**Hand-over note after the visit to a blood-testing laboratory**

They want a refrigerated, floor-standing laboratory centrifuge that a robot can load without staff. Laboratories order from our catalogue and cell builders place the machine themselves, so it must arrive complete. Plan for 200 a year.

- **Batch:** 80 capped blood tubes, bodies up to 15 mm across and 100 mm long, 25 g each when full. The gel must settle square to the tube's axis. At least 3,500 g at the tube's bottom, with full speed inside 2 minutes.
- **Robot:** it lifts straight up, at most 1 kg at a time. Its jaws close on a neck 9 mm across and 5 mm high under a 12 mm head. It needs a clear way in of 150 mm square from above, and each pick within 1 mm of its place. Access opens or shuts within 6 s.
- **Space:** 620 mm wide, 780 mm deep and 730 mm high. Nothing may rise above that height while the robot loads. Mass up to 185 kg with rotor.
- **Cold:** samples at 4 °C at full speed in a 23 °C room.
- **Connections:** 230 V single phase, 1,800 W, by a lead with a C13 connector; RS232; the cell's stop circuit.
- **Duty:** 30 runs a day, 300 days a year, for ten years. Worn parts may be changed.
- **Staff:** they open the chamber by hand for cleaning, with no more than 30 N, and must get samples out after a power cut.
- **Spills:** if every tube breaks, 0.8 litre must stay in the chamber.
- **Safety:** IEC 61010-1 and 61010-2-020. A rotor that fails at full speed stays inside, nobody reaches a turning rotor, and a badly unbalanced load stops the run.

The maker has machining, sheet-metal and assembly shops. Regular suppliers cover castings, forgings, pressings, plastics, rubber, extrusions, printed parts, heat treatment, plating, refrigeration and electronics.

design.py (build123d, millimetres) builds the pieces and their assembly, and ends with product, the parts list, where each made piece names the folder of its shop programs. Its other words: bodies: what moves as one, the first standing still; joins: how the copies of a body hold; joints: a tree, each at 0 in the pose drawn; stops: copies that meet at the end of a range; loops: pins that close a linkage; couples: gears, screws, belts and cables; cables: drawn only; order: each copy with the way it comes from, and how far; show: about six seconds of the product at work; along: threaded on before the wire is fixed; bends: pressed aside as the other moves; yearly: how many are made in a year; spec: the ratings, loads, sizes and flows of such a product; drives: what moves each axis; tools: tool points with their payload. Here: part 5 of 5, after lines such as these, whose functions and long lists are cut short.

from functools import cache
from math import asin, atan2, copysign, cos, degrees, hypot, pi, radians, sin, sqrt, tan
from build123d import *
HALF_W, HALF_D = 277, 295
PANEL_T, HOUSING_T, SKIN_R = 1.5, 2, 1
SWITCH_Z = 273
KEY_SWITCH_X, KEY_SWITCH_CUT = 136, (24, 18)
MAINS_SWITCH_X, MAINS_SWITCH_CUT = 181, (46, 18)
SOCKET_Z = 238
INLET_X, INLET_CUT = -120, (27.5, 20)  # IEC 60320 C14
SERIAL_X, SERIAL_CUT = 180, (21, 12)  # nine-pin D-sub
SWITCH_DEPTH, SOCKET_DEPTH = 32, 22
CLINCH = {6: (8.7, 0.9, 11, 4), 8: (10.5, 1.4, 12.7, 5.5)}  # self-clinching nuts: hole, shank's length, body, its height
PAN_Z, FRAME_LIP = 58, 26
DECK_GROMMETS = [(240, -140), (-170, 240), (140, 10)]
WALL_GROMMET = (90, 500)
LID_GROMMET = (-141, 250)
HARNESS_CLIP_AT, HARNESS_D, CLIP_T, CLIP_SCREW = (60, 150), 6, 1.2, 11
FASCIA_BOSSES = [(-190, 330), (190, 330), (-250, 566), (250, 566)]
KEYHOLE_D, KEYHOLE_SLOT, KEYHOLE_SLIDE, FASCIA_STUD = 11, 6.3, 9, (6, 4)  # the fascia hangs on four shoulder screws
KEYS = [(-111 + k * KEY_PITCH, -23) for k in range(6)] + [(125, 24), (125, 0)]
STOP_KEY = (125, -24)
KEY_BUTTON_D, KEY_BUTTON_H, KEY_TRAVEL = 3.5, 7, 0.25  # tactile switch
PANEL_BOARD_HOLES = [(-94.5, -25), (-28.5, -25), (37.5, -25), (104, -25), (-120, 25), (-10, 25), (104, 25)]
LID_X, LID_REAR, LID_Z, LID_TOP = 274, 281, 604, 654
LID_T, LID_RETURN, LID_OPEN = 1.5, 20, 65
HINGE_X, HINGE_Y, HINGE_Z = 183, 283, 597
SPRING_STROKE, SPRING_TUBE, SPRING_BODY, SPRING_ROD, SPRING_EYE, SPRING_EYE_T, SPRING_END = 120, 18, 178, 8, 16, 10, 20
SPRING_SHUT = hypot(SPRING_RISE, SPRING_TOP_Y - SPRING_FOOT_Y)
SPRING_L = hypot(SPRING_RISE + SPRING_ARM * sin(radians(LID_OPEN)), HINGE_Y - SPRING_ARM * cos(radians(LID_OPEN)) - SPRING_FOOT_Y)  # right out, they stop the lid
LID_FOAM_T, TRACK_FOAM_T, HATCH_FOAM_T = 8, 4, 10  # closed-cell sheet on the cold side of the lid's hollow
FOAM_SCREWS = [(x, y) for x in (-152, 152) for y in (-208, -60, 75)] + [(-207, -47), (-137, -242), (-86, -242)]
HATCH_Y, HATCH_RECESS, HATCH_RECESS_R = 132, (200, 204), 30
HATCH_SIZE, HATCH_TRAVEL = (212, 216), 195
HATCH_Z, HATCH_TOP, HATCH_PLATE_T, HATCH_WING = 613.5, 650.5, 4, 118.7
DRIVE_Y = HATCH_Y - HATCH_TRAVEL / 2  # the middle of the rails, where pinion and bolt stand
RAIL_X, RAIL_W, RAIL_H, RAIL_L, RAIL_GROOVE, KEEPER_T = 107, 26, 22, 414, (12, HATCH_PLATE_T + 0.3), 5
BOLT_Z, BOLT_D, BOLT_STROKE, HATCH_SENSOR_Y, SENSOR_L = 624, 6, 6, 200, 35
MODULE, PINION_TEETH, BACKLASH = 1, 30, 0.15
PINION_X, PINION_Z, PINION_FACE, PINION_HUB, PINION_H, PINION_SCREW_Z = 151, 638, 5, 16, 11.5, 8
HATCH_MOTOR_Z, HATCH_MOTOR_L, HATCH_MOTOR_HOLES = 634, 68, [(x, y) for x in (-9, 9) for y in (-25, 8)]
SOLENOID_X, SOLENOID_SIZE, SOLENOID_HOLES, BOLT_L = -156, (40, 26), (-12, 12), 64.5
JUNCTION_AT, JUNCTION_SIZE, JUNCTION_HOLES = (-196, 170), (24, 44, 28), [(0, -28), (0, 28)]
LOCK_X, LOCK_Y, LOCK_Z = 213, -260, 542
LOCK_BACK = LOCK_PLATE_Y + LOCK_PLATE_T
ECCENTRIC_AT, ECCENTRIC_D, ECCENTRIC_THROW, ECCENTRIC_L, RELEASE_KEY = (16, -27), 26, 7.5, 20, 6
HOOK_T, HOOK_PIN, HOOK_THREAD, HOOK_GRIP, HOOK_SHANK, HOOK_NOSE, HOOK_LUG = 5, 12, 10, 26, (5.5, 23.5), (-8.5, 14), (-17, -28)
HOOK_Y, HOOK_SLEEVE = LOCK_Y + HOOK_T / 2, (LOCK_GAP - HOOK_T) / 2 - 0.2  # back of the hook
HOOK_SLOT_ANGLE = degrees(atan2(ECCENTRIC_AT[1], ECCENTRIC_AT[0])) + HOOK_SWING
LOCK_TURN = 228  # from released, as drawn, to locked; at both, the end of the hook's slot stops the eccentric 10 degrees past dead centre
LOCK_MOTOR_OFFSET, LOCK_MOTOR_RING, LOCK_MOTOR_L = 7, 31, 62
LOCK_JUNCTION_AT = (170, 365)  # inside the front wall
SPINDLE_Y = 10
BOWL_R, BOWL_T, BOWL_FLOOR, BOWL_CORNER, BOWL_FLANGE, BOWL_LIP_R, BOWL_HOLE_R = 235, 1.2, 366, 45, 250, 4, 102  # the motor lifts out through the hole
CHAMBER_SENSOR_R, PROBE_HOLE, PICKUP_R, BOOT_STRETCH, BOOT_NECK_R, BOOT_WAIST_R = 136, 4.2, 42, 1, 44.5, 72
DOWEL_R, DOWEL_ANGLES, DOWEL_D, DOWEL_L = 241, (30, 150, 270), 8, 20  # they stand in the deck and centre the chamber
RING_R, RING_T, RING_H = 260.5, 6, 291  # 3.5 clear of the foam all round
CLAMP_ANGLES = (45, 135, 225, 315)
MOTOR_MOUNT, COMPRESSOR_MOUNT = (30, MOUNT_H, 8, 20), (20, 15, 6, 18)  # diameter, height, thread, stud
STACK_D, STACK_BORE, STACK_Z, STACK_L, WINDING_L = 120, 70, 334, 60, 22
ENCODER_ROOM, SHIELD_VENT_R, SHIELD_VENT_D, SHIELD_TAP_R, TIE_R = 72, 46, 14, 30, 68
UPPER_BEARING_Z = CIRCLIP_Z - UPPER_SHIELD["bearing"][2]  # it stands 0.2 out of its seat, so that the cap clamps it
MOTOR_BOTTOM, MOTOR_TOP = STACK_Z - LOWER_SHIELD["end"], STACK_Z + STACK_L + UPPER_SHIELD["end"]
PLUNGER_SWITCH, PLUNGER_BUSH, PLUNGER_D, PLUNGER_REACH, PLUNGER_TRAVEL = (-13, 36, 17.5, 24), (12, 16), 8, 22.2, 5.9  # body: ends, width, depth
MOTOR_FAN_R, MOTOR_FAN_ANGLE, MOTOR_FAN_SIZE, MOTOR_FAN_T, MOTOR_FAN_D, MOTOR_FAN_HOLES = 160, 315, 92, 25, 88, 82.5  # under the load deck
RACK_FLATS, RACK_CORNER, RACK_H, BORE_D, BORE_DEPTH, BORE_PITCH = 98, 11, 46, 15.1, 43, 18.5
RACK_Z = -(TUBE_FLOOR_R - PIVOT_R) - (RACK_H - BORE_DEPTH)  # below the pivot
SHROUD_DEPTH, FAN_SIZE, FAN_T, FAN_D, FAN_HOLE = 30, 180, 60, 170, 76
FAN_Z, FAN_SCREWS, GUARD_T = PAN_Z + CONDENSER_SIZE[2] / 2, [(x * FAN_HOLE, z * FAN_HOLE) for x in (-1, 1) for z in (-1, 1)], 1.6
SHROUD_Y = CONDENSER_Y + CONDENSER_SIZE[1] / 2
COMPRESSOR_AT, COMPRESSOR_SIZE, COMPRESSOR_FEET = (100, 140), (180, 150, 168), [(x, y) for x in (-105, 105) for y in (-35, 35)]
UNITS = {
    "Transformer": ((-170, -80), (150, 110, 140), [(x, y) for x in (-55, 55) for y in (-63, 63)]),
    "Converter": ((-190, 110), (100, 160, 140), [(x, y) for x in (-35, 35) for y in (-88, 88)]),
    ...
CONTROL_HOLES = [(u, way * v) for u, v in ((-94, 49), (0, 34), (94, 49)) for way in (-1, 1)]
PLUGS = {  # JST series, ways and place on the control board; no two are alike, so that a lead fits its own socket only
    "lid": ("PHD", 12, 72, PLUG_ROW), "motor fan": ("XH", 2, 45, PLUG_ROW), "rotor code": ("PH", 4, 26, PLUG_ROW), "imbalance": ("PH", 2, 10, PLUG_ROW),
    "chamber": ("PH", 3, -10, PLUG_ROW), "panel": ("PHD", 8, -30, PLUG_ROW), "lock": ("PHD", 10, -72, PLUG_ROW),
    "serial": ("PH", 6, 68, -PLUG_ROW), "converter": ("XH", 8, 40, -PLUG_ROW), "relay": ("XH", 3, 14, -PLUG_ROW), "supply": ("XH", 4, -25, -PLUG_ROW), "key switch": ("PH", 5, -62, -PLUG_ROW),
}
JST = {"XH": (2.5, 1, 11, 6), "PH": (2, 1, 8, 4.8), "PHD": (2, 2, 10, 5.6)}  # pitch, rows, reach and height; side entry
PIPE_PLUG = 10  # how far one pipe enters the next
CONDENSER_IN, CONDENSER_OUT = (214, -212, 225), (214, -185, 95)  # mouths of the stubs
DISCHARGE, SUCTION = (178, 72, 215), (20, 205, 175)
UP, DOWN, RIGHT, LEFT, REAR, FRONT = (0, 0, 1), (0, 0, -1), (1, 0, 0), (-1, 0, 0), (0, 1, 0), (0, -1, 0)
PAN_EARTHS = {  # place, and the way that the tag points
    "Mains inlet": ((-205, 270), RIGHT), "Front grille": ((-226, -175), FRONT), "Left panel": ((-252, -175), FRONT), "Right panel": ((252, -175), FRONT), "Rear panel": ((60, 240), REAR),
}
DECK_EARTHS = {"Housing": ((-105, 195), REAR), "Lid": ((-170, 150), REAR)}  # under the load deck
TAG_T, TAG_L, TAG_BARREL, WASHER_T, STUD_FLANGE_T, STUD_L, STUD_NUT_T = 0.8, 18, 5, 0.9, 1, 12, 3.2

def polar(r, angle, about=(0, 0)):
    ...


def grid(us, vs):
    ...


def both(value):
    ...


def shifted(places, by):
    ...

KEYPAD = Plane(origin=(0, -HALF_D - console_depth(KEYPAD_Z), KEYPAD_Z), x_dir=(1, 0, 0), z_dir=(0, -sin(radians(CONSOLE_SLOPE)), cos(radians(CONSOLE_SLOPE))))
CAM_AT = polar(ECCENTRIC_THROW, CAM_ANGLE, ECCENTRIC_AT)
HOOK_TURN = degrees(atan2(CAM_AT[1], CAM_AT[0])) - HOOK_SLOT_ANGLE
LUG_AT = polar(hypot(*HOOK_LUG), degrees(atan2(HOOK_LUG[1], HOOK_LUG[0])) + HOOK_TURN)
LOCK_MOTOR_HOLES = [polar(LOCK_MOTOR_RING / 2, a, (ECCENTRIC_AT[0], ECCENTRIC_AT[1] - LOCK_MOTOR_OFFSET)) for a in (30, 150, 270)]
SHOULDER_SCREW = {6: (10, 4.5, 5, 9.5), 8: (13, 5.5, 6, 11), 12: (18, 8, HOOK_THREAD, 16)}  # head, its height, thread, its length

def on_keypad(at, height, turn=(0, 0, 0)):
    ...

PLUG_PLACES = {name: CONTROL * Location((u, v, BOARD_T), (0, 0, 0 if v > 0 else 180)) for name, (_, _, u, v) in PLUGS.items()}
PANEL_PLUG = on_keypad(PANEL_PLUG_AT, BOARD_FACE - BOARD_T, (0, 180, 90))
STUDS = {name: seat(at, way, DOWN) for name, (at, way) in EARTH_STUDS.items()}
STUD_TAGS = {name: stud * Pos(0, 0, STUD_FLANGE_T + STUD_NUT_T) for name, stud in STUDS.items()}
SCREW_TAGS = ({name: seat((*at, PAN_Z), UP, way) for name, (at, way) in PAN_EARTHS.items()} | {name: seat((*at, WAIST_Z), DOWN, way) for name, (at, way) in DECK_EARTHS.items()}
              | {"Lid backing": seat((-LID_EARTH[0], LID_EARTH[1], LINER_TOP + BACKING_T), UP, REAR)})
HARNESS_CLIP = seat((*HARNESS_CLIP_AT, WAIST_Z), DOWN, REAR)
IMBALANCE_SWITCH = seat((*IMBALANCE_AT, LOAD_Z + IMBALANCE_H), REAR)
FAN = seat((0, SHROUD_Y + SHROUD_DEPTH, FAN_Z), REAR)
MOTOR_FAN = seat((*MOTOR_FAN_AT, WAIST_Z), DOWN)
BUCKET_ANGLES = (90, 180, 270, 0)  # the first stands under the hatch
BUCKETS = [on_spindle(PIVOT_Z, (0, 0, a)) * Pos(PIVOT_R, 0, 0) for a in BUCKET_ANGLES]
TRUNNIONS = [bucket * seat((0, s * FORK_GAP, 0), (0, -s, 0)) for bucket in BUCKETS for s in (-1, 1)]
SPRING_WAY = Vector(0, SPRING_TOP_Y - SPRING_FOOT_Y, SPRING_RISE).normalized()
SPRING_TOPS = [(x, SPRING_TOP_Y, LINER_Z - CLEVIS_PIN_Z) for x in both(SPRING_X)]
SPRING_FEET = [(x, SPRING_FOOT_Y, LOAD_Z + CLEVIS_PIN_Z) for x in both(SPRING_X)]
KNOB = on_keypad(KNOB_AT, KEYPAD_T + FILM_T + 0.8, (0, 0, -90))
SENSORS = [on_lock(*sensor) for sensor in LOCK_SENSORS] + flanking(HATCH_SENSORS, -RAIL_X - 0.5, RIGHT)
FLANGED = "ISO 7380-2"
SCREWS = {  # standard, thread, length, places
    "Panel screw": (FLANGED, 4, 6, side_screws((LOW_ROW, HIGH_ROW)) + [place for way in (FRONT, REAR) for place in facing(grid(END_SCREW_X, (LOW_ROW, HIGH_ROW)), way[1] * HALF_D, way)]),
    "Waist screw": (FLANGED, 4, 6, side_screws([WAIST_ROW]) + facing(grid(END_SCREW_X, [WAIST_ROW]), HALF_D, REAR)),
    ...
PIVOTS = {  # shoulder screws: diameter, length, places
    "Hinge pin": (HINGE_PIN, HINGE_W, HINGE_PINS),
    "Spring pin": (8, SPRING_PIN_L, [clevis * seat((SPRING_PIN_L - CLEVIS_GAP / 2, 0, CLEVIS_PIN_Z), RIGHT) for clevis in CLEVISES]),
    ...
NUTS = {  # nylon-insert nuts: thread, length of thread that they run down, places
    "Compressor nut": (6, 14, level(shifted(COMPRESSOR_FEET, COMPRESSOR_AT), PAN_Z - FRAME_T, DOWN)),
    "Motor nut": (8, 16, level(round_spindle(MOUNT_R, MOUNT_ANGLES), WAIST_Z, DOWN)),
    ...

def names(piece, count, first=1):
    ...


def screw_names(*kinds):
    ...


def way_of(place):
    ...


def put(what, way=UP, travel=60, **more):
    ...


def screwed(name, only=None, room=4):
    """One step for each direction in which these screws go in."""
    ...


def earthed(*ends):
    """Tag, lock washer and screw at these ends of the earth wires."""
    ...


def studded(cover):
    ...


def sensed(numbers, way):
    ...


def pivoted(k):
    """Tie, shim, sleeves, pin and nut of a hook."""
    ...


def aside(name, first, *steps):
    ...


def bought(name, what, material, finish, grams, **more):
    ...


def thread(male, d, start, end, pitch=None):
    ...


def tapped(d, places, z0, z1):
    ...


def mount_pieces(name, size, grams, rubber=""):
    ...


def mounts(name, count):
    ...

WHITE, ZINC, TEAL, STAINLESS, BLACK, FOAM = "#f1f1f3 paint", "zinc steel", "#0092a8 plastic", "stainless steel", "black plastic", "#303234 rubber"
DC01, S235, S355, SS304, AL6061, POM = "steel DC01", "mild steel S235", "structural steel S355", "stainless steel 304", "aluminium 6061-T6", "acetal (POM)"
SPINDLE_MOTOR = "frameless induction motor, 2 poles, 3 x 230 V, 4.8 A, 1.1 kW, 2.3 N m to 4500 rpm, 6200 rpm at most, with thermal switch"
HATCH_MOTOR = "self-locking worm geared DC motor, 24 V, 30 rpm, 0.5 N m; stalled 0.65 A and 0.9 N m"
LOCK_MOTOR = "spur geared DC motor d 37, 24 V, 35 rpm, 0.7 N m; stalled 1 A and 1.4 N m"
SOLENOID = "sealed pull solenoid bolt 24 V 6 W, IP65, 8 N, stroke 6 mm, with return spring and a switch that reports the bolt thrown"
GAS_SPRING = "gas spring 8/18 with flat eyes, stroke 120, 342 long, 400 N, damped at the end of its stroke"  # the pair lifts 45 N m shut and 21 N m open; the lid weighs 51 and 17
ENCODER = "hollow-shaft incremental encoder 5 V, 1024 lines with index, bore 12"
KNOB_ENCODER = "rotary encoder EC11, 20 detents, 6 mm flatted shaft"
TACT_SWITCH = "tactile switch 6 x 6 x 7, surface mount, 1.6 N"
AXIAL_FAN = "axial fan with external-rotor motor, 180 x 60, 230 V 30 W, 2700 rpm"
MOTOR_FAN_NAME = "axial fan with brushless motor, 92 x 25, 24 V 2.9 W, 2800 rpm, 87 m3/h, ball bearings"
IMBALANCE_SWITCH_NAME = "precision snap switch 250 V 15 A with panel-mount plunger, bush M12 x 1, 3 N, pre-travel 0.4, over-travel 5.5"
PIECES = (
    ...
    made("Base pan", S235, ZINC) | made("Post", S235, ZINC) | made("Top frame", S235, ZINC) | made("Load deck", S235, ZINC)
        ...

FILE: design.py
    | bought("Fan frame", AXIAL_FAN, "aluminium", "black paint", 1300, threads=tapped(4, FAN_SCREWS, 0, 10) + tapped(4, FAN_SCREWS, FAN_T, FAN_T - 10))
    | bought("Fan guard", "wire finger guard, 170 across, holes 152 square", "steel", "chrome", 70)
    | bought("Fan wheel", AXIAL_FAN, "steel", "black paint", 350)
    | bought("Motor fan frame", MOTOR_FAN_NAME, "PBT-GF30", BLACK, 50) | bought("Motor fan wheel", MOTOR_FAN_NAME, "PBT-GF30", BLACK, 34)
    | bought("Suction lagging", "slit self-sealing foam tube 10 x 6, cut to 485", "foam", FOAM, 9) | bought("Inlet lagging", "foam half shell 10 x 6, cut to 74", "foam", FOAM, 0.7)
    | bought("Drier", "copper filter drier 19 x 85, 6 mm to 2 mm", "copper", "copper", 28)
    | bought("Reducing socket", "copper reducing socket 8 to 2 mm", "copper", "copper", 4)
    | bought("Boot tie", "ratchet band clamp, nylon, 4.8 wide, for 89 across", "PA6", BLACK, 2.5, flexible=True)
    | bought("Skirt clamp", "worm drive hose clamp DIN 3017, 200 to 220, band 9 x 0.6, stainless", SS304, STAINLESS, 38, flexible=True)
    | bought("Coil nipple", "copper brazing nipple for tube 8 x 1", "copper", "copper", 1)
    | bought("Chamber sensor", "NTC air temperature probe 10k, 4 x 14, with flange", "stainless steel", STAINLESS, 2)
    | bought("Clamp spacer", "spacer sleeve 8.4 x 16 x 12", "zinc steel", ZINC, 14) | bought("Hook sleeve", "spacer sleeve 12.2 x 16 x 20.8", "brass", "brass", 14.9)
    | bought("Tie sleeve", "spacer sleeve 12.2 x 16 x 14.7", "brass", "brass", 10.5) | bought("Tie bar sleeve", "spacer sleeve 6.2 x 9 x 8.5", "brass", "brass", 2.4)
    | bought("Hook shim", "shim ring DIN 988 12 x 18 x 1", "steel", "steel", 1.1)
    | bought("Handle sleeve", "spacer sleeve 6.4 x 9 x 6", "zinc steel", ZINC, 1.5)
    | mount_pieces("Motor mount", MOTOR_MOUNT, (18.4, 20.6, 13.7), ", 40 Shore A, 46 N/mm") | mount_pieces("Compressor mount", COMPRESSOR_MOUNT, (9, 4, 6))
    | bought("Stator", SPINDLE_MOTOR, "steel", "blackened steel", 3300) | bought("Stator winding", SPINDLE_MOTOR, "copper", "copper", 450)
    | bought("Motor cage", SPINDLE_MOTOR, "steel", "steel", 1550)
    | bought("Preload spring", "crest-to-crest wave spring 46.5 x 39.5 x 0.6, 3 turns, free height 9.9, 80 N/mm", "spring steel", "blackened steel", 6.7, flexible=True)
    | bought("Circlip", "shaft circlip DIN 471 25 x 1.2, groove 23.9 x 1.3", "spring steel", "blackened steel", 1.8, flexible=True)
    | bought("Clamp nut", "self-clinching nut M8 for a 10.5 mm hole", "zinc steel", ZINC, 3.6, threads=tapped(8, [(0, 0)], -CLINCH[8][1], CLINCH[8][3]))
    | bought("Tang nut", "self-clinching nut M8 for a 10.5 mm hole in stainless sheet", "stainless steel", STAINLESS, 3.6, threads=tapped(8, [(0, 0)], -CLINCH[8][1], CLINCH[8][3]))
    | bought("Spindle encoder", ENCODER, "aluminium", BLACK, 80) | bought("Encoder hub", ENCODER, "stainless steel", STAINLESS, 20)
    | bought("Code pickup", "Hall sensor ring 5 V for rotor code and standstill", "aluminium", "black anodised aluminium", 95)
    | bought("Code ring", "coded multipole magnet ring 44 x 70 x 8", "ferrite", BLACK, 70)
    | bought("Imbalance switch", IMBALANCE_SWITCH_NAME, "bakelite", BLACK, 36, threads=[thread(True, PLUNGER_BUSH[0], (0, 0, 0), (0, 0, PLUNGER_BUSH[1]), 1)])
    | bought("Imbalance plunger", IMBALANCE_SWITCH_NAME, "stainless steel", STAINLESS, 8)
    | bought("Imbalance nut", "panel nut M12 x 1, 16 across flats, 2.4 thick", "brass", "nickel", 2.2, threads=[thread(False, PLUNGER_BUSH[0], (0, 0, 0), (0, 0, 2.4), 1)])
    | bought("Display", "LCD module 1 x 24 characters, 5 V, I2C, backlit", "glass", "#a8f6f2 plastic", 45)
    | bought("Key contact", TACT_SWITCH, "PA6", BLACK, 0.25) | bought("Key button", TACT_SWITCH, POM, "grey plastic", 0.06)
    | bought("Knob encoder", KNOB_ENCODER, "zinc", "steel", 3) | bought("Knob encoder shaft", KNOB_ENCODER, "aluminium", "aluminium", 1)
    | {f"{name.capitalize()} plug": {"bought": f"JST {series} connector, {ways} ways", "material": "PA6", "finish": "white plastic", "grams": round(0.2 + 0.15 * ways, 1)}
       for name, (series, ways, _, _) in PLUGS.items()}
    | bought("Lock motor", LOCK_MOTOR, "steel", "nickel", 190, threads=tapped(3, shifted(LOCK_MOTOR_HOLES, [-v for v in ECCENTRIC_AT]), 0, -6))
    | bought("Lock motor shaft", LOCK_MOTOR, "steel", "steel", 6)
    | bought("Hatch motor", HATCH_MOTOR, "zinc", "nickel", 148, threads=tapped(3, HATCH_MOTOR_HOLES, 0, -5)) | bought("Hatch motor shaft", HATCH_MOTOR, "steel", "steel", 8)
    | bought("Solenoid", SOLENOID, "steel", ZINC, 130, threads=tapped(3, grid(SOLENOID_HOLES, [0]), 0, 7)) | bought("Hatch bolt", SOLENOID, "steel", "nickel", 13)
    | bought("Position sensor", "inductive proximity switch M8 x 35, 4 mm range on all metals, 24 V, NPN", "brass", "nickel", 12, threads=[thread(True, 8, (0, 0, 0), (0, 0, -SENSOR_L), 1)])
    | bought("Foam retainer", "flanged sleeve nut M4, 8 x 8, flange 16, nylon", "PA6", BLACK, 0.7, threads=tapped(4, [(0, 0)], 0, LID_FOAM_T))
    | bought("Junction box", "boxed terminal block 10 x 0.5 mm2 with cord grips, 50 V 6 A", "PA6", "grey plastic", 20)
    | bought("Gas spring tube", GAS_SPRING, S235, "black paint", 125) | bought("Gas spring rod", GAS_SPRING, "steel", "chrome", 80)
    | {f"{end} bearing {part} ring": {"bought": f"BEARING {number}"} for end, number in (("Lower", 6204), ("Upper", 6205)) for part in ("inner", "outer")}
    | {name: {"bought": what} for name, what in (("Foot nut", "ISO4032 M10"), ("Clinch nut", "CLINCH M6"), ("Post nut", "CLINCH M6"), ("Control standoff", "STANDOFF M3x8"), ("Panel standoff", "STANDOFF M3x8"),
                                                 ("Sensor nut", "ISO4035 M8x1"), ("Tie bar nut", "ISO4035 M5"), ("Striker thin nut", "ISO4035 M6"), ("Earth nut", "ISO4032 M4"),
                                                 ("Imbalance washer", "ISO7089 M3"), ("Handle washer", "ISO7089 M6"), ("Cross pin", "ISO2338 6x36"), ("Chamber dowel", "ISO2338 8x20"),
                                                 ("Fascia insert", "INSERT M5x8"), ("Stop pad", "FOOT 10x3"))}
    | {name: {"bought": f"{standard} M{d}x{length}", "finish": STAINLESS} for name, (standard, d, length, _) in SCREWS.items() if standard != FLANGED}
    | {name: {"bought": f"flanged button head screw M{d} x {length}, {standard}", "material": SS304, "finish": STAINLESS, "threads": [thread(True, d, (0, 0, 0), (0, 0, -length))]}
       for name, (standard, d, length, _) in SCREWS.items() if standard == FLANGED}
    | {name: {"bought": f"ISO7040 M{d}"} for name, (d, _, _) in NUTS.items()}
    | {name: {"bought": f"shoulder screw ISO 7379 {d} x {length}, M{SHOULDER_SCREW[d][2]}", "material": "steel", "finish": "nickel",
              "threads": [thread(True, SHOULDER_SCREW[d][2], (0, 0, -length), (0, 0, -length - SHOULDER_SCREW[d][3]))]} for name, (d, length, _) in PIVOTS.items()}
)

CONTROL_PLUGS = [f"{name.capitalize()} plug-1" for name in PLUGS]
KEY_CAPS = names("Key cap", len(KEYS)) + ["Stop key cap-1"]
KEY_CONTACTS, KEY_BUTTONS = names("Key contact", len(KEY_CAPS)), names("Key button", len(KEY_CAPS))
KEY_NAMES = [f"key {k}" for k in range(1, len(KEY_CAPS))] + ["stop key"]
OUT = way_of(KEYPAD.location)
IN = [-v for v in OUT]
SIDES = ((1, "left"), (2, "right"))

ORDER = [
    {"put": ["Base pan-1"]},
    # feet and cooling base
    *[step for k in range(1, 5) for step in (aside(f"foot {k}", f"Foot-{k}", put(f"Foot nut-{k}", UP, 30)), put(f"@foot {k}", DOWN, 50))],
    put(names("Foot nut", 8, 5), UP, 20),
    *mounts("Compressor mount", 4), *screwed("Compressor nut"), put("Compressor-1", UP, 200), *screwed("Compressor screw"),
    aside("condenser", "Fan shroud-1", put(["Fan frame-1", "Fan wheel-1"], REAR, 20), *screwed("Fan screw"), put("Fan guard-1", REAR, 10), *screwed("Fan guard screw"),
          put("Condenser-1", FRONT, 120), *screwed("Shroud screw")),
    put([f"{name}-1" for name in UNITS], UP, 220), put("@condenser", UP, 220),
    aside("bracket", "Board bracket-1", put(names("Control standoff", len(CONTROL_HOLES)), LEFT, 12)), put("@bracket", UP, 220),
    *earthed(*PAN_EARTHS), *screwed("Unit screw", room=220),
    aside("control board", "Control board-1", put(CONTROL_PLUGS, RIGHT, 10)), put("@control board", RIGHT, 50), *screwed("Control board screw", room=50),
    put("Drier-1"), put("Capillary-1", UP, 120), put("Reducing socket-1"), put("Suction pipe-1", UP, 200), put("Discharge pipe-1", UP, 130),
    # frame, and load deck with the gas springs
    *[step for k in range(1, 5) for step in (aside(f"post {k}", f"Post-{k}", put(names("Post nut", 4 * k - 2, 4 * k - 3), UP, 8), put(names("Post nut", 4 * k, 4 * k - 1), DOWN, 8)),
                                             put(f"@post {k}", UP, 260))],
    *screwed("Pan screw"), put("Top frame-1"),
    aside("deck", "Load deck-1", put(names("Clamp nut", len(CLAMP_ANGLES)), DOWN, 10), put(names("Chamber dowel", len(DOWEL_ANGLES)), UP, 12),
          put(names("Deck grommet", len(DECK_GROMMETS)), UP, 12), *earthed(*DECK_EARTHS),
          put("Harness clip-1", DOWN, 12), *screwed("Clip screw"), put(["Motor fan frame-1", "Motor fan wheel-1"], DOWN, 20), *screwed("Motor fan screw"),
          *mounts("Motor mount", 3), *screwed("Motor nut"),
          aside("imbalance", "Imbalance bracket-1", put(["Imbalance switch-1", "Imbalance plunger-1"], FRONT, 30), put("Imbalance nut-1", REAR, 25)),
          put("@imbalance", UP, 40), put(names("Imbalance washer", 2), DOWN, 10), *screwed("Imbalance bracket screw"),
          *[step for k, side in SIDES for step in (aside(f"{side} spring", f"Clevis-{k}", put([f"Gas spring tube-{k}", f"Gas spring rod-{k}"], UP, 30), *screwed("Spring pin", [k])),
                                                   put(f"@{side} spring", UP, 80))], *screwed("Deck clevis screw")),
    put("@deck", UP, 70), *screwed("Deck screw"),
    # chamber and guard; the lagging is closed round the pipes once the tails are brazed
    aside("chamber", "Bowl-1", put("Bowl collar-1", UP, 230), aside("coil", "Lower coil-1", put("Coil nipple-1", RIGHT, 8), put("Upper coil-1", RIGHT, 6.5)), put("@coil", DOWN, 220),
          {"put": ["Foam jacket-1"], "in_place": "poured"}, put("Chamber sensor-1", DOWN, 45)), put("@chamber", UP, 280),
    {"put": ["Suction lagging-1"], "in_place": "opened"}, put("Inlet lagging-1", RIGHT, 20), put("Inlet lagging-2", LEFT, 20),
    put("Guard ring-1", UP, 300), put(names("Clamp spacer", 4), UP, 30),
    *[{"put": [f"Ring clamp-{k}"], "path": [[*polar(RING_T - 0.5, a), 0], [0, 0, 320]]} for k, a in enumerate(CLAMP_ANGLES, 1)], *screwed("Clamp screw"),
    # housing with the lid lock
    aside("housing", "Housing-1", *studded("Housing"), put("Housing grommet-1", UP, 10), put("Housing grommet-2", FRONT, 10),
          put(names("Fixed leaf", 2), UP, 45), put(names("Hinge backing", 2), DOWN, 20), *screwed("Deck hinge screw"), put(names("Hinge tie", 2), DOWN, 40), *screwed("Fixed tang screw"),
          put("Junction box-2", REAR, 20), *screwed("Junction screw"),
          aside("lock", "Lock plate-2", put(["Lock motor-1", "Lock motor shaft-1"], REAR, 30), *screwed("Lock motor screw"), *sensed((2, 4), REAR),
                aside("eccentric", "Eccentric-1", put("Lock flag-1", REAR, 8), *screwed("Flag screw")), {"put": ["@eccentric"], "path": [[0, -14, 0], [0, 0, -70]]}, *screwed("Eccentric set screw"),
                {"put": ["Hook-2"], "path": [[0, -16, 0], [0, 0, -110]]}, *pivoted(2),
                put("Tie bar sleeve-2", FRONT, 6), put("Tie bar-1", LEFT, 60), *screwed("Tie bar pin", [2]), put("Tie bar nut-2", REAR, 8),
                aside("left lock", "Lock plate-1", *sensed((1, 3), REAR), put("Hook-1", DOWN, 110), *pivoted(1)),
                put("@left lock", LEFT, 90), put("Tie bar sleeve-1", LEFT, 30), *screwed("Tie bar pin", [1]), put("Tie bar nut-1", REAR, 8)),
          {"put": ["@lock"], "path": [[0, 0, -60], [0, 40, 0], [0, 0, -260]]}, *screwed("Lock screw")),
    put("@housing", UP, 330), *screwed("Deck tie screw"), *screwed("Waist screw"),
    # fascia; it comes off again by its one screw, and frees the keypad and the windows to the lock
    aside("fascia", "Fascia-1", put(names("Fascia insert", len(FASCIA_BOSSES)), REAR, 12), *screwed("Fascia stud"),
          aside("keypad", "Keypad plate-1", put(names("Panel standoff", len(PANEL_BOARD_HOLES)), OUT, 12), put("Keypad film-1", OUT, 10), put("Keypad overlay-1", OUT, 10),
                aside("panel board", "Panel board-1", *[put(list(switch), OUT, 12) for switch in zip(KEY_CONTACTS, KEY_BUTTONS)], put("Display-1", OUT, 12),
                      put(["Knob encoder-1", "Knob encoder shaft-1"], OUT, 12), put("Panel plug-2", IN, 10), put(KEY_CAPS, OUT, 16)),
                put("@panel board", IN, 30), *screwed("Panel board screw"), put("Knob-1", OUT, 20), *screwed("Knob set screw")),
          put("@keypad", OUT, 40)),
    {"put": ["@fascia"], "path": [[KEYHOLE_SLIDE, 0, 0], [0, -40, 0]]},
    # spindle motor; it goes in, and comes out for new mounts, through the bowl's floor
    aside("motor", "Lower shield-1", put("Preload spring-1", UP, 55), put(["Stator-1", "Stator winding-1", "Stator winding-2"], UP, 40),
          aside("shaft", "Shaft-1", put("Motor cage-1", UP, 230), put(["Lower bearing inner ring-1", "Lower bearing outer ring-1"], DOWN, 45)), put("@shaft", UP, 170),
          aside("upper shield", "Upper shield-1", put(["Upper bearing inner ring-1", "Upper bearing outer ring-1"], DOWN, 50), put("Bearing cap-1", DOWN, 35), *screwed("Bearing cap screw")),
          put("@upper shield", UP, 165), put("Circlip-1", UP, 120),
          put("Motor plate-1", DOWN, 75), *screwed("Tie screw"), put("Snubber-1", DOWN, 40), put(["Spindle encoder-1", "Encoder hub-1"], DOWN, 30), *screwed("Encoder screw"),
          put("Code pickup-1", UP, 130), *screwed("Pickup screw"), put("Cross pin-1", RIGHT, 40)),
    put("@motor", UP, 340), *screwed("Mount screw"),
    # rotor
    put("Motor boot-1", UP, 250), {"put": ["Boot tie-1"], "in_place": "tied"}, put("Skirt clamp-1", UP, 230), put("Rim seal-1", UP, 30),
    aside("rotor", "Yoke-1", *[put(f"Trunnion pin-{k}", way_of(place), 30) for k, place in enumerate(TRUNNIONS, 1)], put("Rotor hub-1", DOWN, 40), *screwed("Hub screw"),
          put("Code ring-1", DOWN, 15), put("Rotor nut-1", UP, 10), put("Rotor cap-1", UP, 35), *screwed("Cap screw")),
    put("@rotor", UP, 160), put(names("Bucket", 4), UP, 180), put(names("Tube rack", 4), UP, 170), put(names("Grip post", 4), UP, 90),
    # lid
    aside("lid", "Lid liner-1", put(names("Tang nut", 4), FRONT, 10), put("Hatch frame-1", DOWN, 10), *screwed("Hatch frame screw"), put(["Hatch seal-1", "Track foam-1", "Lid foam-1"], UP, 35),
          put(names("Foam retainer", len(FOAM_SCREWS)), UP, 15), *screwed("Foam screw"), put("Window bezel-2", DOWN, 10), put("Window pane-2", DOWN, 10), put("Liner grommet-1", UP, 35),
          aside("hatch", "Hatch cover-1", put("Gear rack-1", RIGHT, 10), *screwed("Gear rack screw"),
                aside("hatch plate", "Hatch plate-1", put("Hatch rib-1", UP, 30), put(["Hatch foam-1", "Hatch foam-3"], UP, 30), put("Hatch foam-2", LEFT, 225)),
                put("@hatch plate", DOWN, 35), *screwed("Hatch screw"),
                aside("left rail", "Hatch rail-1", *sensed((5, 6), LEFT)), put("@left rail", LEFT, 20), put("Hatch rail-2", RIGHT, 35)),
          put("@hatch", UP, 50), put("Rail keeper-1", UP, 25), put("Rail keeper-2", RIGHT, 35), *screwed("Rail screw"),
          aside("front stop", "Hatch stop-1", put("Stop pad-1", REAR, 10)),
          aside("rear stop", "Hatch stop-2", put(["Stop pad-2", "Stop plate-1"], FRONT, 10), *screwed("Stop plate screw")), put("@front stop", UP, 50), put("@rear stop", UP, 50),
          aside("hatch drive", "Hatch motor bracket-1", put(["Hatch motor-1", "Hatch motor shaft-1"], DOWN, 45), *screwed("Hatch motor screw"), put("Pinion-1", UP, 15), *screwed("Pinion set screw")),
          put("@hatch drive", RIGHT, 40), put("Junction box-1", UP, 35), *screwed("Liner screw"), put(["Solenoid-1", "Hatch bolt-1"], LEFT, 40), *screwed("Solenoid screw"),
          *[step for k, side in SIDES for step in (aside(f"{side} striker", f"Striker-{k}", put(names("Striker thin nut", 2 * k, 2 * k - 1), UP, 20)), put(f"@{side} striker", DOWN, 20))],
          *screwed("Striker nut"), put(names("Clinch nut", 2), REAR, 10),
          put(names("Lid backing", 2), UP, 35), put(names("Clevis", 4, 3), DOWN, 15), *screwed("Lid clevis screw"), *earthed("Lid backing"),
          put("Lid shell-1", FRONT, 580), *screwed("Shell screw"), put("Lid sill-1", DOWN, 10), put("Lid back-1", REAR, 45), *screwed("Back screw"), put("Window bezel-1", UP, 10), put("Window pane-1", UP, 10),
          aside("handle", "Handle tube-1", put("Handle block-1", LEFT, 30), put("Handle block-2", RIGHT, 30)), put("@handle", FRONT, 20),
          put(names("Handle sleeve", 2), FRONT, 60), put(names("Handle washer", 2), FRONT, 60), *screwed("Handle screw"),
          put(names("Moving leaf", 2), DOWN, 40), *screwed("Lid hinge screw"), *screwed("Moving tang screw")),
    put("@lid", UP, 60), *screwed("Hinge pin"), *screwed("Hinge nut"),
    *screwed("Spring pin", (3, 4)),  # these two go in with the lid right open, where the springs are at their free length
    # lower panels
    aside("right", "Right panel-1", *studded("Right panel")), put("@right", RIGHT, 40), aside("left", "Left panel-1", *studded("Left panel")), put("@left", LEFT, 40),
    aside("front", "Front grille-1", *studded("Front grille"), put(["Mains switch-1", "Mains rocker-1"], FRONT, 40), put(["Key switch-1", "Key barrel-1"], FRONT, 40)), put("@front", FRONT, 140),
    aside("rear", "Rear panel-1", *studded("Rear panel"), put(["Mains inlet-1", "Serial socket-1"], REAR, 30)), put("@rear", REAR, 30),
    *screwed("Panel screw"), *screwed("Fascia screw"),
]

JOINS = [
    *[[copy, "Lid liner-1", "press"] for copy in names("Clinch nut", 2) + names("Tang nut", 4)],  # of the hardened kind that is sold for stainless sheet
    *[[copy, f"Post-{k}", "press"] for k in range(1, 5) for copy in names("Post nut", 4 * k, 4 * k - 3)],
    *[[copy, "Load deck-1", "press"] for copy in names("Clamp nut", len(CLAMP_ANGLES)) + names("Chamber dowel", len(DOWEL_ANGLES))],
    ["Bowl collar-1", "Bowl-1", "weld"], ["Hatch rib-1", "Hatch plate-1", "weld"],  # TIG
    *[[f"Earth stud-{k}", f"{cover}-1", "weld"] for k, cover in enumerate(STUDS, 1)],  # their threads and seats are masked from the paint
    *[[copy, "Board bracket-1", "press"] for copy in names("Control standoff", len(CONTROL_HOLES))],
    *[[copy, "Keypad plate-1", "press"] for copy in names("Panel standoff", len(PANEL_BOARD_HOLES))],
    *[[copy, "Fascia-1", "press"] for copy in names("Fascia insert", len(FASCIA_BOSSES))],  # knurled, and melted in hot
    *[[copy, "Control board-1", "solder"] for copy in CONTROL_PLUGS],
    *[[copy, "Panel board-1", "solder"] for copy in KEY_CONTACTS + ["Display-1", "Knob encoder-1", "Panel plug-2"]],
    *[[cap, button, "press"] for cap, button in zip(KEY_CAPS, KEY_BUTTONS)],
    *[[copy, sheet, "snap"] for sheet, grommets in (("Load deck-1", names("Deck grommet", len(DECK_GROMMETS))), ("Housing-1", names("Housing grommet", 2)),
                                                     ("Lid liner-1", ["Liner grommet-1"])) for copy in grommets],
    ["Keypad overlay-1", "Keypad film-1", "glue"], ["Keypad film-1", "Keypad plate-1", "glue"], ["Keypad plate-1", "Fascia-1", "glue"],  # adhesive film and foam tape
    ["Mains switch-1", "Front grille-1", "snap"], ["Key switch-1", "Front grille-1", "snap"], ["Mains inlet-1", "Rear panel-1", "snap"], ["Serial socket-1", "Rear panel-1", "snap"],
    # the coil is soft soldered to the bowl; the joints of the cooling circuit are silver brazed by torch
    *[[a, b, "solder"] for a, b in (("Discharge pipe-1", "Compressor-1"), ("Discharge pipe-1", "Condenser-1"), ("Drier-1", "Condenser-1"), ("Capillary-1", "Drier-1"),
                                    ("Reducing socket-1", "Capillary-1"), ("Lower coil-1", "Reducing socket-1"), ("Upper coil-1", "Suction pipe-1"),
                                    ("Suction pipe-1", "Compressor-1"), ("Coil nipple-1", "Lower coil-1"), ("Coil nipple-1", "Upper coil-1"),
                                    ("Lower coil-1", "Bowl-1"), ("Upper coil-1", "Bowl-1"))],
    ["Foam jacket-1", "Bowl-1", "overmould"], ["Chamber sensor-1", "Bowl-1", "glue"], ["Suction lagging-1", "Suction pipe-1", "glue"],
    *[[copy, "Reducing socket-1", "glue"] for copy in names("Inlet lagging", 2)],
    ["Rim seal-1", "Housing-1", "snap"], ["Snubber-1", "Lower shield-1", "snap"],  # rubber that springs out under the sheet's edge, and into the groove
    ["Boot tie-1", "Motor boot-1", "clamp"], ["Skirt clamp-1", "Motor boot-1", "clamp"], ["Motor boot-1", "Bowl collar-1", "clamp"],
    *[[copy, "Shaft-1", "press"] for copy in ("Motor cage-1", "Lower bearing inner ring-1", "Upper bearing inner ring-1", "Cross pin-1")],  # the cage is shrunk on hot
    ["Upper bearing outer ring-1", "Upper shield-1", "press"],
    ["Encoder hub-1", "Shaft-1", "glue"], ["Code ring-1", "Rotor hub-1", "glue"],  # retaining compound
    *[[copy, "Yoke-1", "press"] for copy in names("Trunnion pin", 8)],
    *[[f"Tube rack-{k}", f"Bucket-{k}", "rests"] for k in range(1, 5)],
    ["Window bezel-1", "Lid shell-1", "glue"], ["Window bezel-2", "Lid liner-1", "glue"],
    *[[copy, "Hatch plate-1", "glue"] for copy in names("Hatch foam", 3)],
    *[[copy, "Lid liner-1", "glue"] for copy in ("Hatch seal-1", "Lid foam-1", "Track foam-1", "Lid sill-1")],
    *[[f"{a}-{k}", f"{b}-{k}", "glue"] for a, b in (("Window pane", "Window bezel"), ("Stop pad", "Hatch stop")) for k in (1, 2)],
]

BODIES = {
    "frame": ["Base pan-1"],
    "rotor": ["Shaft-1", "Motor cage-1", "Lower bearing inner ring-1", "Upper bearing inner ring-1", "Circlip-1", "Encoder hub-1", "Cross pin-1", "Yoke-1", "Rotor hub-1", "Code ring-1",
              "Rotor nut-1", "Rotor cap-1", *names("Trunnion pin", 8), *screw_names("Hub screw", "Cap screw")],
    **{f"bucket {k}": [f"Bucket-{k}", f"Tube rack-{k}", f"Grip post-{k}"] for k in range(1, 5)},
    "lid": ["Lid shell-1", "Lid sill-1", "Lid back-1", "Lid liner-1", "Liner grommet-1", "Handle tube-1", "Hatch frame-1", "Hatch seal-1", "Hatch motor bracket-1", "Hatch motor-1", "Solenoid-1",
            "Junction box-1", "Lid foam-1", "Track foam-1", "Stop plate-1", *names("Striker thin nut", 4), *names("Tang nut", 4), *names("Foam retainer", len(FOAM_SCREWS)),
            *names("Position sensor", 6, 5), *names("Sensor nut", 6, 5), *names("Clevis", 4, 3), *names("Spring pin", 4, 3),
            *[f"{part}-{len(SCREW_TAGS)}" for part in ("Earth tag", "Earth washer", "Earth screw")],
            *[copy for piece in ("Handle block", "Handle sleeve", "Handle washer", "Window bezel", "Window pane", "Striker", "Hatch rail", "Hatch stop", "Stop pad",
                                 "Rail keeper", "Moving leaf", "Lid backing", "Clinch nut") for copy in names(piece, 2)],
            *screw_names("Lid clevis screw", "Lid hinge screw", "Stop plate screw", "Handle screw", "Shell screw", "Back screw", "Hatch frame screw", "Rail screw", "Liner screw",
                         "Hatch motor screw", "Solenoid screw", "Striker nut", "Moving tang screw", "Foam screw")],
    "hatch": ["Hatch plate-1", "Hatch rib-1", "Hatch cover-1", *names("Hatch foam", 3), "Gear rack-1", *screw_names("Hatch screw", "Gear rack screw")],
    "pinion": ["Pinion-1", "Hatch motor shaft-1", "Pinion set screw-1"],
    "bolt": ["Hatch bolt-1"],
    "eccentric": ["Eccentric-1", "Lock motor shaft-1", "Eccentric set screw-1", "Lock flag-1", *screw_names("Flag screw")],
    **{f"{side} hook": [f"Hook-{k}", f"Tie bar pin-{k}", f"Tie bar sleeve-{k}", f"Tie bar nut-{k}"] for k, side in SIDES},
    "tie bar": ["Tie bar-1"],
    **{f"{side} spring tube": [f"Gas spring tube-{k}"] for k, side in SIDES},
    **{f"{side} spring rod": [f"Gas spring rod-{k}"] for k, side in SIDES},
    "knob": ["Knob-1", "Knob encoder shaft-1", "Knob set screw-1"],
    **{name: [cap, button] for name, cap, button in zip(KEY_NAMES, KEY_CAPS, KEY_BUTTONS)},
    "imbalance plunger": ["Imbalance plunger-1"],
    "fan": ["Fan wheel-1"],
    "motor fan": ["Motor fan wheel-1"],
}


def joint(name, kind, on, moves, at, axis, span=None, **more):
    return {"name": name, "type": kind, "on": on, "moves": moves, "at": list(at), "axis": list(axis), **({"range": span} if span else {}), **more}


def lock_point(x, at):
    return [x + at[0], HOOK_Y - HOOK_T / 2, LOCK_Z + at[1]]


JOINTS = [
    joint("spindle", "hinge", "frame", "rotor", (0, SPINDLE_Y, UPPER_BEARING_Z), UP),
    *[joint(f"bucket {k}", "hinge", "rotor", f"bucket {k}", place.position, (*polar(1, a - 90), 0), [0, 90], lifts_off=True, holds_by="load")
      for k, (place, a) in enumerate(zip(BUCKETS, BUCKET_ANGLES), 1)],
    joint("lid", "hinge", "frame", "lid", (0, HINGE_Y, HINGE_Z), LEFT, [0, LID_OPEN], holds_by=["Gas spring tube-1", "Gas spring rod-1"]),
    joint("hatch", "slide", "lid", "hatch", (0, HATCH_Y, HATCH_Z), FRONT, [0, HATCH_TRAVEL], after={"hatch bolt": BOLT_STROKE}),
    joint("hatch pinion", "hinge", "lid", "pinion", (PINION_X, DRIVE_Y, PINION_Z), UP),
    joint("hatch bolt", "slide", "lid", "bolt", (SOLENOID_X, DRIVE_Y, BOLT_Z), LEFT, [0, BOLT_STROKE]),
    joint("lock", "hinge", "frame", "eccentric", lock_point(LOCK_X, ECCENTRIC_AT), FRONT, [0, LOCK_TURN]),
    *[joint(f"{side} hook", "hinge", "frame", f"{side} hook", lock_point(x, (0, 0)), REAR) for (_, side), x in zip(SIDES, both(LOCK_X))],
    joint("tie bar", "hinge", "right hook", "tie bar", lock_point(LOCK_X, LUG_AT), REAR),
    *[joint(f"{side} spring eye", "hinge", "frame", f"{side} spring rod", at, RIGHT) for (_, side), at in zip(SIDES, SPRING_FEET)],
    *[joint(f"{side} spring", "slide", f"{side} spring rod", f"{side} spring tube", at, SPRING_WAY, [SPRING_L - SPRING_STROKE - SPRING_SHUT, SPRING_L - SPRING_SHUT])
      for (_, side), at in zip(SIDES, SPRING_FEET)],
    joint("knob", "hinge", "frame", "knob", KNOB.position, OUT, holds_by=["Knob encoder-1", "Knob encoder shaft-1"]),
    *[joint(name, "slide", "frame", name, on_keypad(at, 0).position, IN, [0, KEY_TRAVEL], holds_by=switch)  # the switch's own dome springs it back
      for name, at, *switch in zip(KEY_NAMES, KEYS + [STOP_KEY], KEY_CONTACTS, KEY_BUTTONS)],
    joint("imbalance plunger", "slide", "frame", "imbalance plunger", IMBALANCE_SWITCH.position, FRONT, [0, PLUNGER_TRAVEL], holds_by=["Imbalance switch-1", "Imbalance plunger-1"]),
    joint("fan", "hinge", "frame", "fan", FAN.position, REAR),
    joint("motor fan", "hinge", "frame", "motor fan", MOTOR_FAN.position, UP),
]


def cable(d, finish, *corners):
    """Straight runs between the corners, joined by bends of over three diameters; what lies above the deck moves with the lid."""
    points = [Vector(corner) for corner in corners]
    ways = [(b - a).normalized() for a, b in zip(points, points[1:])]
    marks = [(points[0], ways[0])]
    for at, u, v in zip(points[1:], ways, ways[1:]):
        back = 3.2 * d * tan(radians(u.get_angle(v)) / 2)
        marks += [(at - u * back, u), (at + v * back, v)]
    marks.append((points[-1], ways[-1]))
    return {"d": d, "finish": finish, "through": [["lid" if at.Z > LID_Z else "frame", [round(c, 2) for c in at], [round(c, 4) for c in way]] for at, way in marks]}


def on_unit(name, x, y, z=None):
    """A terminal, from the middle of the unit's base; on its top if no height is given."""
    middle, size, _ = UNITS[name]
    return middle[0] + x, middle[1] + y, PAN_Z + (size[2] if z is None else z)


def rising(at, z):
    """A terminal and the corner plumb above or below it."""
    return [tuple(at), (*tuple(at)[:2], z)]


def falling(at, z):
    return rising(at, z)[::-1]


def plug_lead(name, place):
    _, _, reach, height = JST[PLUGS[name][0]]
    return (place * Pos(0, reach, height / 2)).position


def from_plug(name, z):
    return rising(plug_lead(name, PLUG_PLACES[name]), z)


def from_tag(tag, lead=14):
    """The end of its barrel, and a point straight on."""
    return [tuple((tag * Pos(TAG_L + reach, 0, TAG_BARREL / 2)).position) for reach in (0, lead)]


def down_to_tag(name, z):
    end, corner = from_tag(SCREW_TAGS[name])
    return [*falling(corner, z), end]


def through_deck(grommet, offset, low, high):
    return rising((*shifted([offset], DECK_GROMMETS[grommet])[0], low), high)


def to_sensor(k, lead):
    return [tuple((SENSORS[k] * Pos(0, 0, -SENSOR_L - reach)).position) for reach in (lead, 0)]


def from_junction(x, y, z):
    return JUNCTION_AT[0] + x, JUNCTION_AT[1] + y, z


def from_lock_junction(x, y, z):
    """A cord grip in its top, from the middle of the box, and the corner above it."""
    return rising((LOCK_JUNCTION_AT[0] + x, LOCK_LEAD_Y + y, LOCK_JUNCTION_AT[1] + JUNCTION_SIZE[0] / 2), z)


def up_to_sensor(k, lead, z):
    corner, end = to_sensor(k, lead)
    return [*falling(corner, z), end]


MAINS, SIGNAL, EARTH = "black rubber", "grey plastic", "green plastic"
CLIP_LEAD = [(HARNESS_CLIP * Pos(0, y, HARNESS_D / 2 + CLIP_T)).position for y in (50, -50)]
INLET_Y, SWITCH_Y = HALF_D - SOCKET_DEPTH, SWITCH_DEPTH - HALF_D
PANEL_LEAD, LOCK_LEAD_Y = plug_lead("panel", PANEL_PLUG), HOUSING_T - HALF_D + JUNCTION_SIZE[2] / 2
MOTOR_FAN_LEAD = (MOTOR_FAN * Pos(27, -MOTOR_FAN_SIZE / 2, MOTOR_FAN_T / 2)).position
IMBALANCE_LEAD = (IMBALANCE_SWITCH * Pos(PLUNGER_SWITCH[1], 0, 6 - PLUNGER_SWITCH[3])).position
LOCK_LEAD = (LOCK_X + ECCENTRIC_AT[0], LOCK_BACK + LOCK_MOTOR_L, LOCK_Z + ECCENTRIC_AT[1] - LOCK_MOTOR_OFFSET)

# Supply rails
#   Mains, 230 V 8 A: inlet, filter, two-pole switch with its 10 A breaker, transformer, terminal block; 3 x 1.5 mm2, the earth on its own screw in the base pan.
#   Motor, compressor, fan and units are earthed by the third or fourth core of their cables. The compressor rests while the rotor runs up.
#   3 x 230 V, 7 A: from the converter (6.5 A input in the run-up, 4.5 A at speed). 24 V, 4.5 A: from the power supply, fused at 4 A on the control board. 5 V, 1 A: from the board's regulator.
#   Guard rail, 24 V, 2 A: from the 24 V rail through relay K1.
# Drives
#   Spindle motor (4.8 A, 7 A peak), its thermal switch and its encoder: converter, shielded cables. The converter closes the position loop, holds the index by current and brakes into the resistor.
#     The loaded rotor (0.33 kg m2, 36 kJ) takes 2.2 N m to reach 4500 rpm in 70 s, and the air up to 1.3 N m more.
#   Compressor (2.4 A): cooling relay, switched by the board's transistor through the "relay" lead.
#   Condenser fan (0.2 A): terminal block. Motor fan (0.12 A): 24 V rail, "motor fan" lead. Both run while the machine is on.
#   Hatch motor (0.65 A stalled): H-bridge U3 with current limit, "lid" lead. Hatch bolt (0.25 A): transistor Q1, "lid" lead. Lock motor (1 A stalled): H-bridge U4, "lock" lead.
#     These three hang on the guard rail.
# Inputs of the control board
#   Rotor code and standstill: "rotor code". Imbalance switch: "imbalance". Chamber thermistor: "chamber". Converter's standstill output: "converter".
#   Left hook home, eccentric past dead centre (the right hook is then home and held), hooks released, and the striker sensor, which starts the lock motor when the lid is pressed down: "lock".
#   Hatch shut, hatch open and bolt thrown: "lid". Key switch: "key switch". RS232 and the stop circuit of the robot's cell: "serial".
#   Keys, knob and display: panel board, "panel" lead, in which the STOP key has a wire of its own.
# Interlocks, by gates that the firmware cannot overrule
#   The STOP key, the cell's stop circuit or the imbalance switch sets a latch. It drops the converter's enable (it brakes, then cuts the torque) and the guard rail.
#   A raised lid, a left hook that is not home, or an eccentric short of dead centre drops the enable too. The lock motor runs on to its stop, where its current is limited.
#   Unless the hatch is shut and bolted, the converter's safety card holds the spindle still by its safe operating stop, so it indexes behind the shut hatch.
#   The guard rail is live only while converter and pickup both report standstill, so neither hatch nor lid can open on a turning rotor.
CABLES = [
    # mains
    cable(7, MAINS, (INLET_X, INLET_Y, SOCKET_Z), *falling(on_unit("Mains filter", 0, -5), SOCKET_Z)),
    cable(7, MAINS, *rising(on_unit("Mains filter", -25, 0), SWITCH_Z), (-145, -236, SWITCH_Z), (MAINS_SWITCH_X - 11, -236, SWITCH_Z), (MAINS_SWITCH_X - 11, SWITCH_Y, SWITCH_Z)),
    cable(7, MAINS, (MAINS_SWITCH_X + 11, SWITCH_Y, SWITCH_Z), (MAINS_SWITCH_X + 11, -222, SWITCH_Z), (-125, -222, SWITCH_Z), *falling(on_unit("Transformer", 45, 0), SWITCH_Z)),
    cable(7, MAINS, *rising(on_unit("Transformer", -30, 0), 228), *falling(on_unit("Terminal block", 9, -25), 228)),
    cable(7, MAINS, *rising(on_unit("Terminal block", -9, -15), 130), on_unit("Converter", 50, -55, 130 - PAN_Z)),
    cable(6, MAINS, on_unit("Terminal block", 18, -25, 14), (90, 45, PAN_Z + 14), on_unit("Power supply", -30, 64.5, 14)),
    cable(6, MAINS, *rising(on_unit("Terminal block", 9, 25), 116), *falling(on_unit("Cooling relay", 9, -15), 116)),
    cable(6, MAINS, *rising(on_unit("Cooling relay", 9, 13), 140), (-10, 50, 140), (COMPRESSOR_AT[0] - 45, 50, 140)),
    cable(5, MAINS, *rising(on_unit("Terminal block", -8, 5), 210), (-83, SHROUD_Y + SHROUD_DEPTH + FAN_T, 210)),
    # earth wires, 1.5 mm2
    cable(2.8, EARTH, (INLET_X - 10, INLET_Y, SOCKET_Z), (INLET_X - 10, INLET_Y - 14, SOCKET_Z), *down_to_tag("Mains inlet", SOCKET_Z)),
    *[cable(2.8, EARTH, *from_tag(STUD_TAGS[cover], 24), *down_to_tag(cover, 120)) for cover in ("Front grille", "Left panel", "Right panel", "Rear panel")],
    cable(2.8, EARTH, *from_tag(SCREW_TAGS["Housing"]), (-130, 240, 281), *through_deck(1, (3, 4.5), 281, 335), *from_tag(STUD_TAGS["Housing"], 22)[::-1]),
    cable(2.8, EARTH, *from_tag(SCREW_TAGS["Lid"]), (-178, 210, 279), *through_deck(1, (-4.5, 3), 279, 400), (-218, 272, 465), *rising((*shifted([LID_GROMMET], (-3, 4))[0], 520), 642),
          *down_to_tag("Lid backing", 642)),
    # spindle
    cable(8, "orange plastic", *rising(on_unit("Converter", 30, -70), 246), *falling((-SHIELD_VENT_R, SPINDLE_Y, STACK_Z - WINDING_L), 246)),
    cable(5, MAINS, on_unit("Converter", 30, -80, 52), (-160, -5, PAN_Z + 52), *falling(on_unit("Brake resistor", 0, 55), PAN_Z + 52)),
    cable(5, SIGNAL, *rising((0, SPINDLE_Y + 16, MOTOR_BOTTOM - 22), 236), *falling(on_unit("Converter", 30, -40), 236)),
    cable(4, SIGNAL, *from_plug("motor fan", 240), *rising((MOTOR_FAN_LEAD.X, MOTOR_FAN_LEAD.Y + 20, 240), MOTOR_FAN_LEAD.Z), MOTOR_FAN_LEAD),
    cable(2.5, SIGNAL, *from_plug("rotor code", 258), *through_deck(2, (2, 5), 258, 334.5), (80, SPINDLE_Y, 334.5), (80, SPINDLE_Y, 398), (66, SPINDLE_Y, 408),
          (66, SPINDLE_Y, 429), (38.5, SPINDLE_Y, 429)),
    cable(4, SIGNAL, *from_plug("imbalance", 258), *through_deck(2, (3, -4), 258, IMBALANCE_LEAD.Z), (120, IMBALANCE_LEAD.Y, IMBALANCE_LEAD.Z), IMBALANCE_LEAD),
    cable(2.5, SIGNAL, *from_plug("chamber", 251), *falling((CHAMBER_SENSOR_R, SPINDLE_Y, BOWL_FLOOR - BOWL_T - 5), 251)),
    # lid lock and keypad
    cable(HARNESS_D, SIGNAL, *from_plug("lock", 232), *through_deck(0, (0, -3.5), 265, LOCK_JUNCTION_AT[1]), (DECK_GROMMETS[0][0], LOCK_LEAD_Y + 8, LOCK_JUNCTION_AT[1]),
          (LOCK_JUNCTION_AT[0] + JUNCTION_SIZE[1] / 2, LOCK_LEAD_Y + 8, LOCK_JUNCTION_AT[1])),
    cable(4, SIGNAL, *from_lock_junction(9, 0, 410), *rising((LOCK_LEAD[0], LOCK_LEAD[1] + 16, 410), LOCK_LEAD[2]), LOCK_LEAD),
    cable(4, SIGNAL, *from_lock_junction(0, 0, 425), *rising((200, to_sensor(3, 15)[0][1], 425), 520), *to_sensor(3, 15)),
    cable(4, SIGNAL, *from_lock_junction(17, 6, 395), *rising((258, to_sensor(1, 14)[0][1], 395), 505), *to_sensor(1, 14)),
    cable(4, SIGNAL, *from_lock_junction(-9, -7, 400), (to_sensor(0, 14)[0][0], LOCK_LEAD_Y - 7, 400), *up_to_sensor(0, 14, 400)),
    cable(4, SIGNAL, *from_lock_junction(-17, 8, 392), (to_sensor(2, 22)[0][0], LOCK_LEAD_Y + 8, 392), *up_to_sensor(2, 22, 392)),
    cable(5, SIGNAL, *from_plug("panel", 228), *through_deck(0, (2, 4), 270, 462), (244, -265, 462), *rising((WALL_GROMMET[0], -265, 462), WALL_GROMMET[1]),
          *falling((WALL_GROMMET[0], PANEL_LEAD.Y, PANEL_LEAD.Z), WALL_GROMMET[1]), PANEL_LEAD),
    # lid harness; its bow in the housing is the slack for the open lid
    cable(HARNESS_D, SIGNAL, *from_plug("lid", 256), (140, 70, 256), *CLIP_LEAD, (-60, 190, 256), *through_deck(1, (0, -3), 256, 400), (-212, 256, 465),
          *rising((*shifted([LID_GROMMET], (2, -2))[0], 520), 633), from_junction(0, 52, 633), from_junction(0, 22, 633)),
    cable(4, SIGNAL, from_junction(12, -15, 620), (SOLENOID_X - 10, JUNCTION_AT[1] - 15, 620), (SOLENOID_X - 10, DRIVE_Y + SOLENOID_SIZE[1] / 2, 620)),
    cable(4, SIGNAL, from_junction(12, 15, BOLT_Z), (to_sensor(5, 16)[0][0], JUNCTION_AT[1] + 15, BOLT_Z), *to_sensor(5, 16)),
    cable(4, SIGNAL, from_junction(5, -22, BOLT_Z), *to_sensor(4, -JUNCTION_AT[0] - 5 - RAIL_X - 0.5 - SENSOR_L)),
    cable(4, SIGNAL, from_junction(-6, -22, 621.5), (JUNCTION_AT[0] - 6, -215, 621.5), (PINION_X, -215, 621.5), (PINION_X, DRIVE_Y - HATCH_MOTOR_L, 621.5)),
    # control leads in the cooling base
    cable(4, SIGNAL, *from_plug("serial", 74), *rising((235, 215, 74), SOCKET_Z + 3), (SERIAL_X, 215, SOCKET_Z + 3), (SERIAL_X, INLET_Y, SOCKET_Z + 3)),
    cable(4, SIGNAL, *from_plug("converter", 74), (205, -15, 74), (180, 10, 98), (-148, 10, 98), on_unit("Converter", 42, -80, 98 - PAN_Z)),
    cable(3, SIGNAL, *from_plug("relay", 74), (205, -41, 74), (184, 20, 96), (-38, 20, 96), (-38, 165, PAN_Z + 16), on_unit("Cooling relay", 22.5, 0, 16)),
    cable(5, "red plastic", *from_plug("supply", 74), on_unit("Power supply", 48.5, -20, 74 - PAN_Z)),
    cable(3, SIGNAL, *from_plug("key switch", 74), (200, -135, 74), *rising((KEY_SWITCH_X, -160, 74), 259), (KEY_SWITCH_X, -240, 259), (KEY_SWITCH_X, -254, 268), (KEY_SWITCH_X, SWITCH_Y, 268)),
]


def inside_mouth(at):
    return [*at[:2], at[2] - PIPE_PLUG / 2]


product = {
    "name": "Refrigerated robot-loaded laboratory centrifuge",
    "yearly": 200,
    "pieces": PIECES,
    "bodies": BODIES,
    "joins": JOINS,
    "joints": JOINTS,
    "stops": [{"joint": "lid", "at": 0, "between": ["Lid liner-1", "Rim seal-1"]}, {"joint": "lid", "at": LID_OPEN, "between": ["Gas spring tube-1", "Gas spring rod-1"]},
              {"joint": "hatch", "at": 0, "between": ["Hatch cover-1", "Stop pad-2"]}, {"joint": "hatch", "at": HATCH_TRAVEL, "between": ["Hatch cover-1", "Stop pad-1"]},
              *[{"joint": "lock", "at": end, "between": ["Eccentric-1", "Hook-2"]} for end in (0, LOCK_TURN)]],
    "loops": [{"between": ["right hook", "eccentric"], "type": "slot", "at": lock_point(LOCK_X, CAM_AT), "axis": REAR,
               "along": [cos(radians(HOOK_SLOT_ANGLE + HOOK_TURN)), 0, sin(radians(HOOK_SLOT_ANGLE + HOOK_TURN))]},
              {"between": ["tie bar", "left hook"], "at": lock_point(-LOCK_X, LUG_AT), "axis": REAR},
              *[{"between": [f"{side} spring tube", "lid"], "at": at, "axis": RIGHT} for (_, side), at in zip(SIDES, SPRING_TOPS)]],
    "bends": [["Hatch seal-1", "Hatch plate-1"]],
    "couples": [{"follows": "hatch pinion", "drive": "hatch", "ratio": 360 / (pi * MODULE * PINION_TEETH), "between": ["Pinion-1", "Gear rack-1"]}],
    "drives": [
        {"joint": "spindle", "by": ["Stator-1", "Motor cage-1"], "rated": 2.3, "peak": 3.5, "speed": 6200 * 6},  # full torque to 4500 rpm, where this rotor's code ring ends the range
        {"joint": "hatch", "by": ["Hatch motor-1", "Hatch motor shaft-1"], "rated": 30, "peak": 60, "speed": 38},
        {"joint": "hatch bolt", "by": ["Solenoid-1", "Hatch bolt-1"], "rated": 8, "peak": 8, "speed": 60},
        {"joint": "lock", "by": ["Lock motor-1", "Lock motor shaft-1"], "rated": 0.7, "peak": 1.4, "speed": 170},
        {"joint": "fan", "by": ["Fan frame-1", "Fan wheel-1"], "rated": 0.04, "peak": 0.06, "speed": 2700 * 6},
        {"joint": "motor fan", "by": ["Motor fan frame-1", "Motor fan wheel-1"], "rated": 0.004, "peak": 0.006, "speed": 2800 * 6},
    ],
    "tools": [{"on": f"Tube rack-{k}", "at": list((place * Pos(0, 0, RACK_Z + RACK_H)).position), "payload_kg": 0.5} for k, place in enumerate(BUCKETS, 1)],
    "cables": CABLES,
    "order": ORDER,
    "show": [
        {"move": {"lock": LOCK_TURN, "hatch bolt": BOLT_STROKE}, "seconds": 0.3}, {"move": {"hatch": HATCH_TRAVEL}, "seconds": 1},
        {"move": {"hatch": 0}, "seconds": 0.8}, {"move": {"hatch bolt": 0}, "seconds": 0.2}, {"move": {"spindle": 90}, "seconds": 0.6},  # it indexes behind the shut hatch
        {"move": {"hatch bolt": BOLT_STROKE}, "seconds": 0.2}, {"move": {"hatch": HATCH_TRAVEL}, "seconds": 1},
        {"move": {"hatch": 0}, "seconds": 0.8}, {"move": {"hatch bolt": 0}, "seconds": 0.2},
        {"move": {"spindle": 900, "fan": 1080, "motor fan": 1080, **{f"bucket {k}": 90 for k in range(1, 5)}}, "seconds": 1.2},
        {"move": {"spindle": 1440, "fan": 2160, "motor fan": 2160, **{f"bucket {k}": 0 for k in range(1, 5)}}, "seconds": 1},
        {"move": {"lock": 0}, "seconds": 0.3}, {"move": {"lid": LID_OPEN}, "seconds": 1.2}, {"move": {"spindle": 1530}, "seconds": 0.6},  # turned by hand; the raised lid has dropped the drive
    ],
    "spec": {"size": [554, 697, 654], "grams": 164000, "volts": 230, "watts": 1800,
             "flows": [{"of": "R290", "bar": 25, "in": inside_mouth(DISCHARGE), "out": inside_mouth(CONDENSER_IN), "bore": 3.5},
                       {"of": "R290", "bar": 25, "in": inside_mouth(CONDENSER_OUT), "out": inside_mouth(SUCTION), "bore": 0.9}]},
}
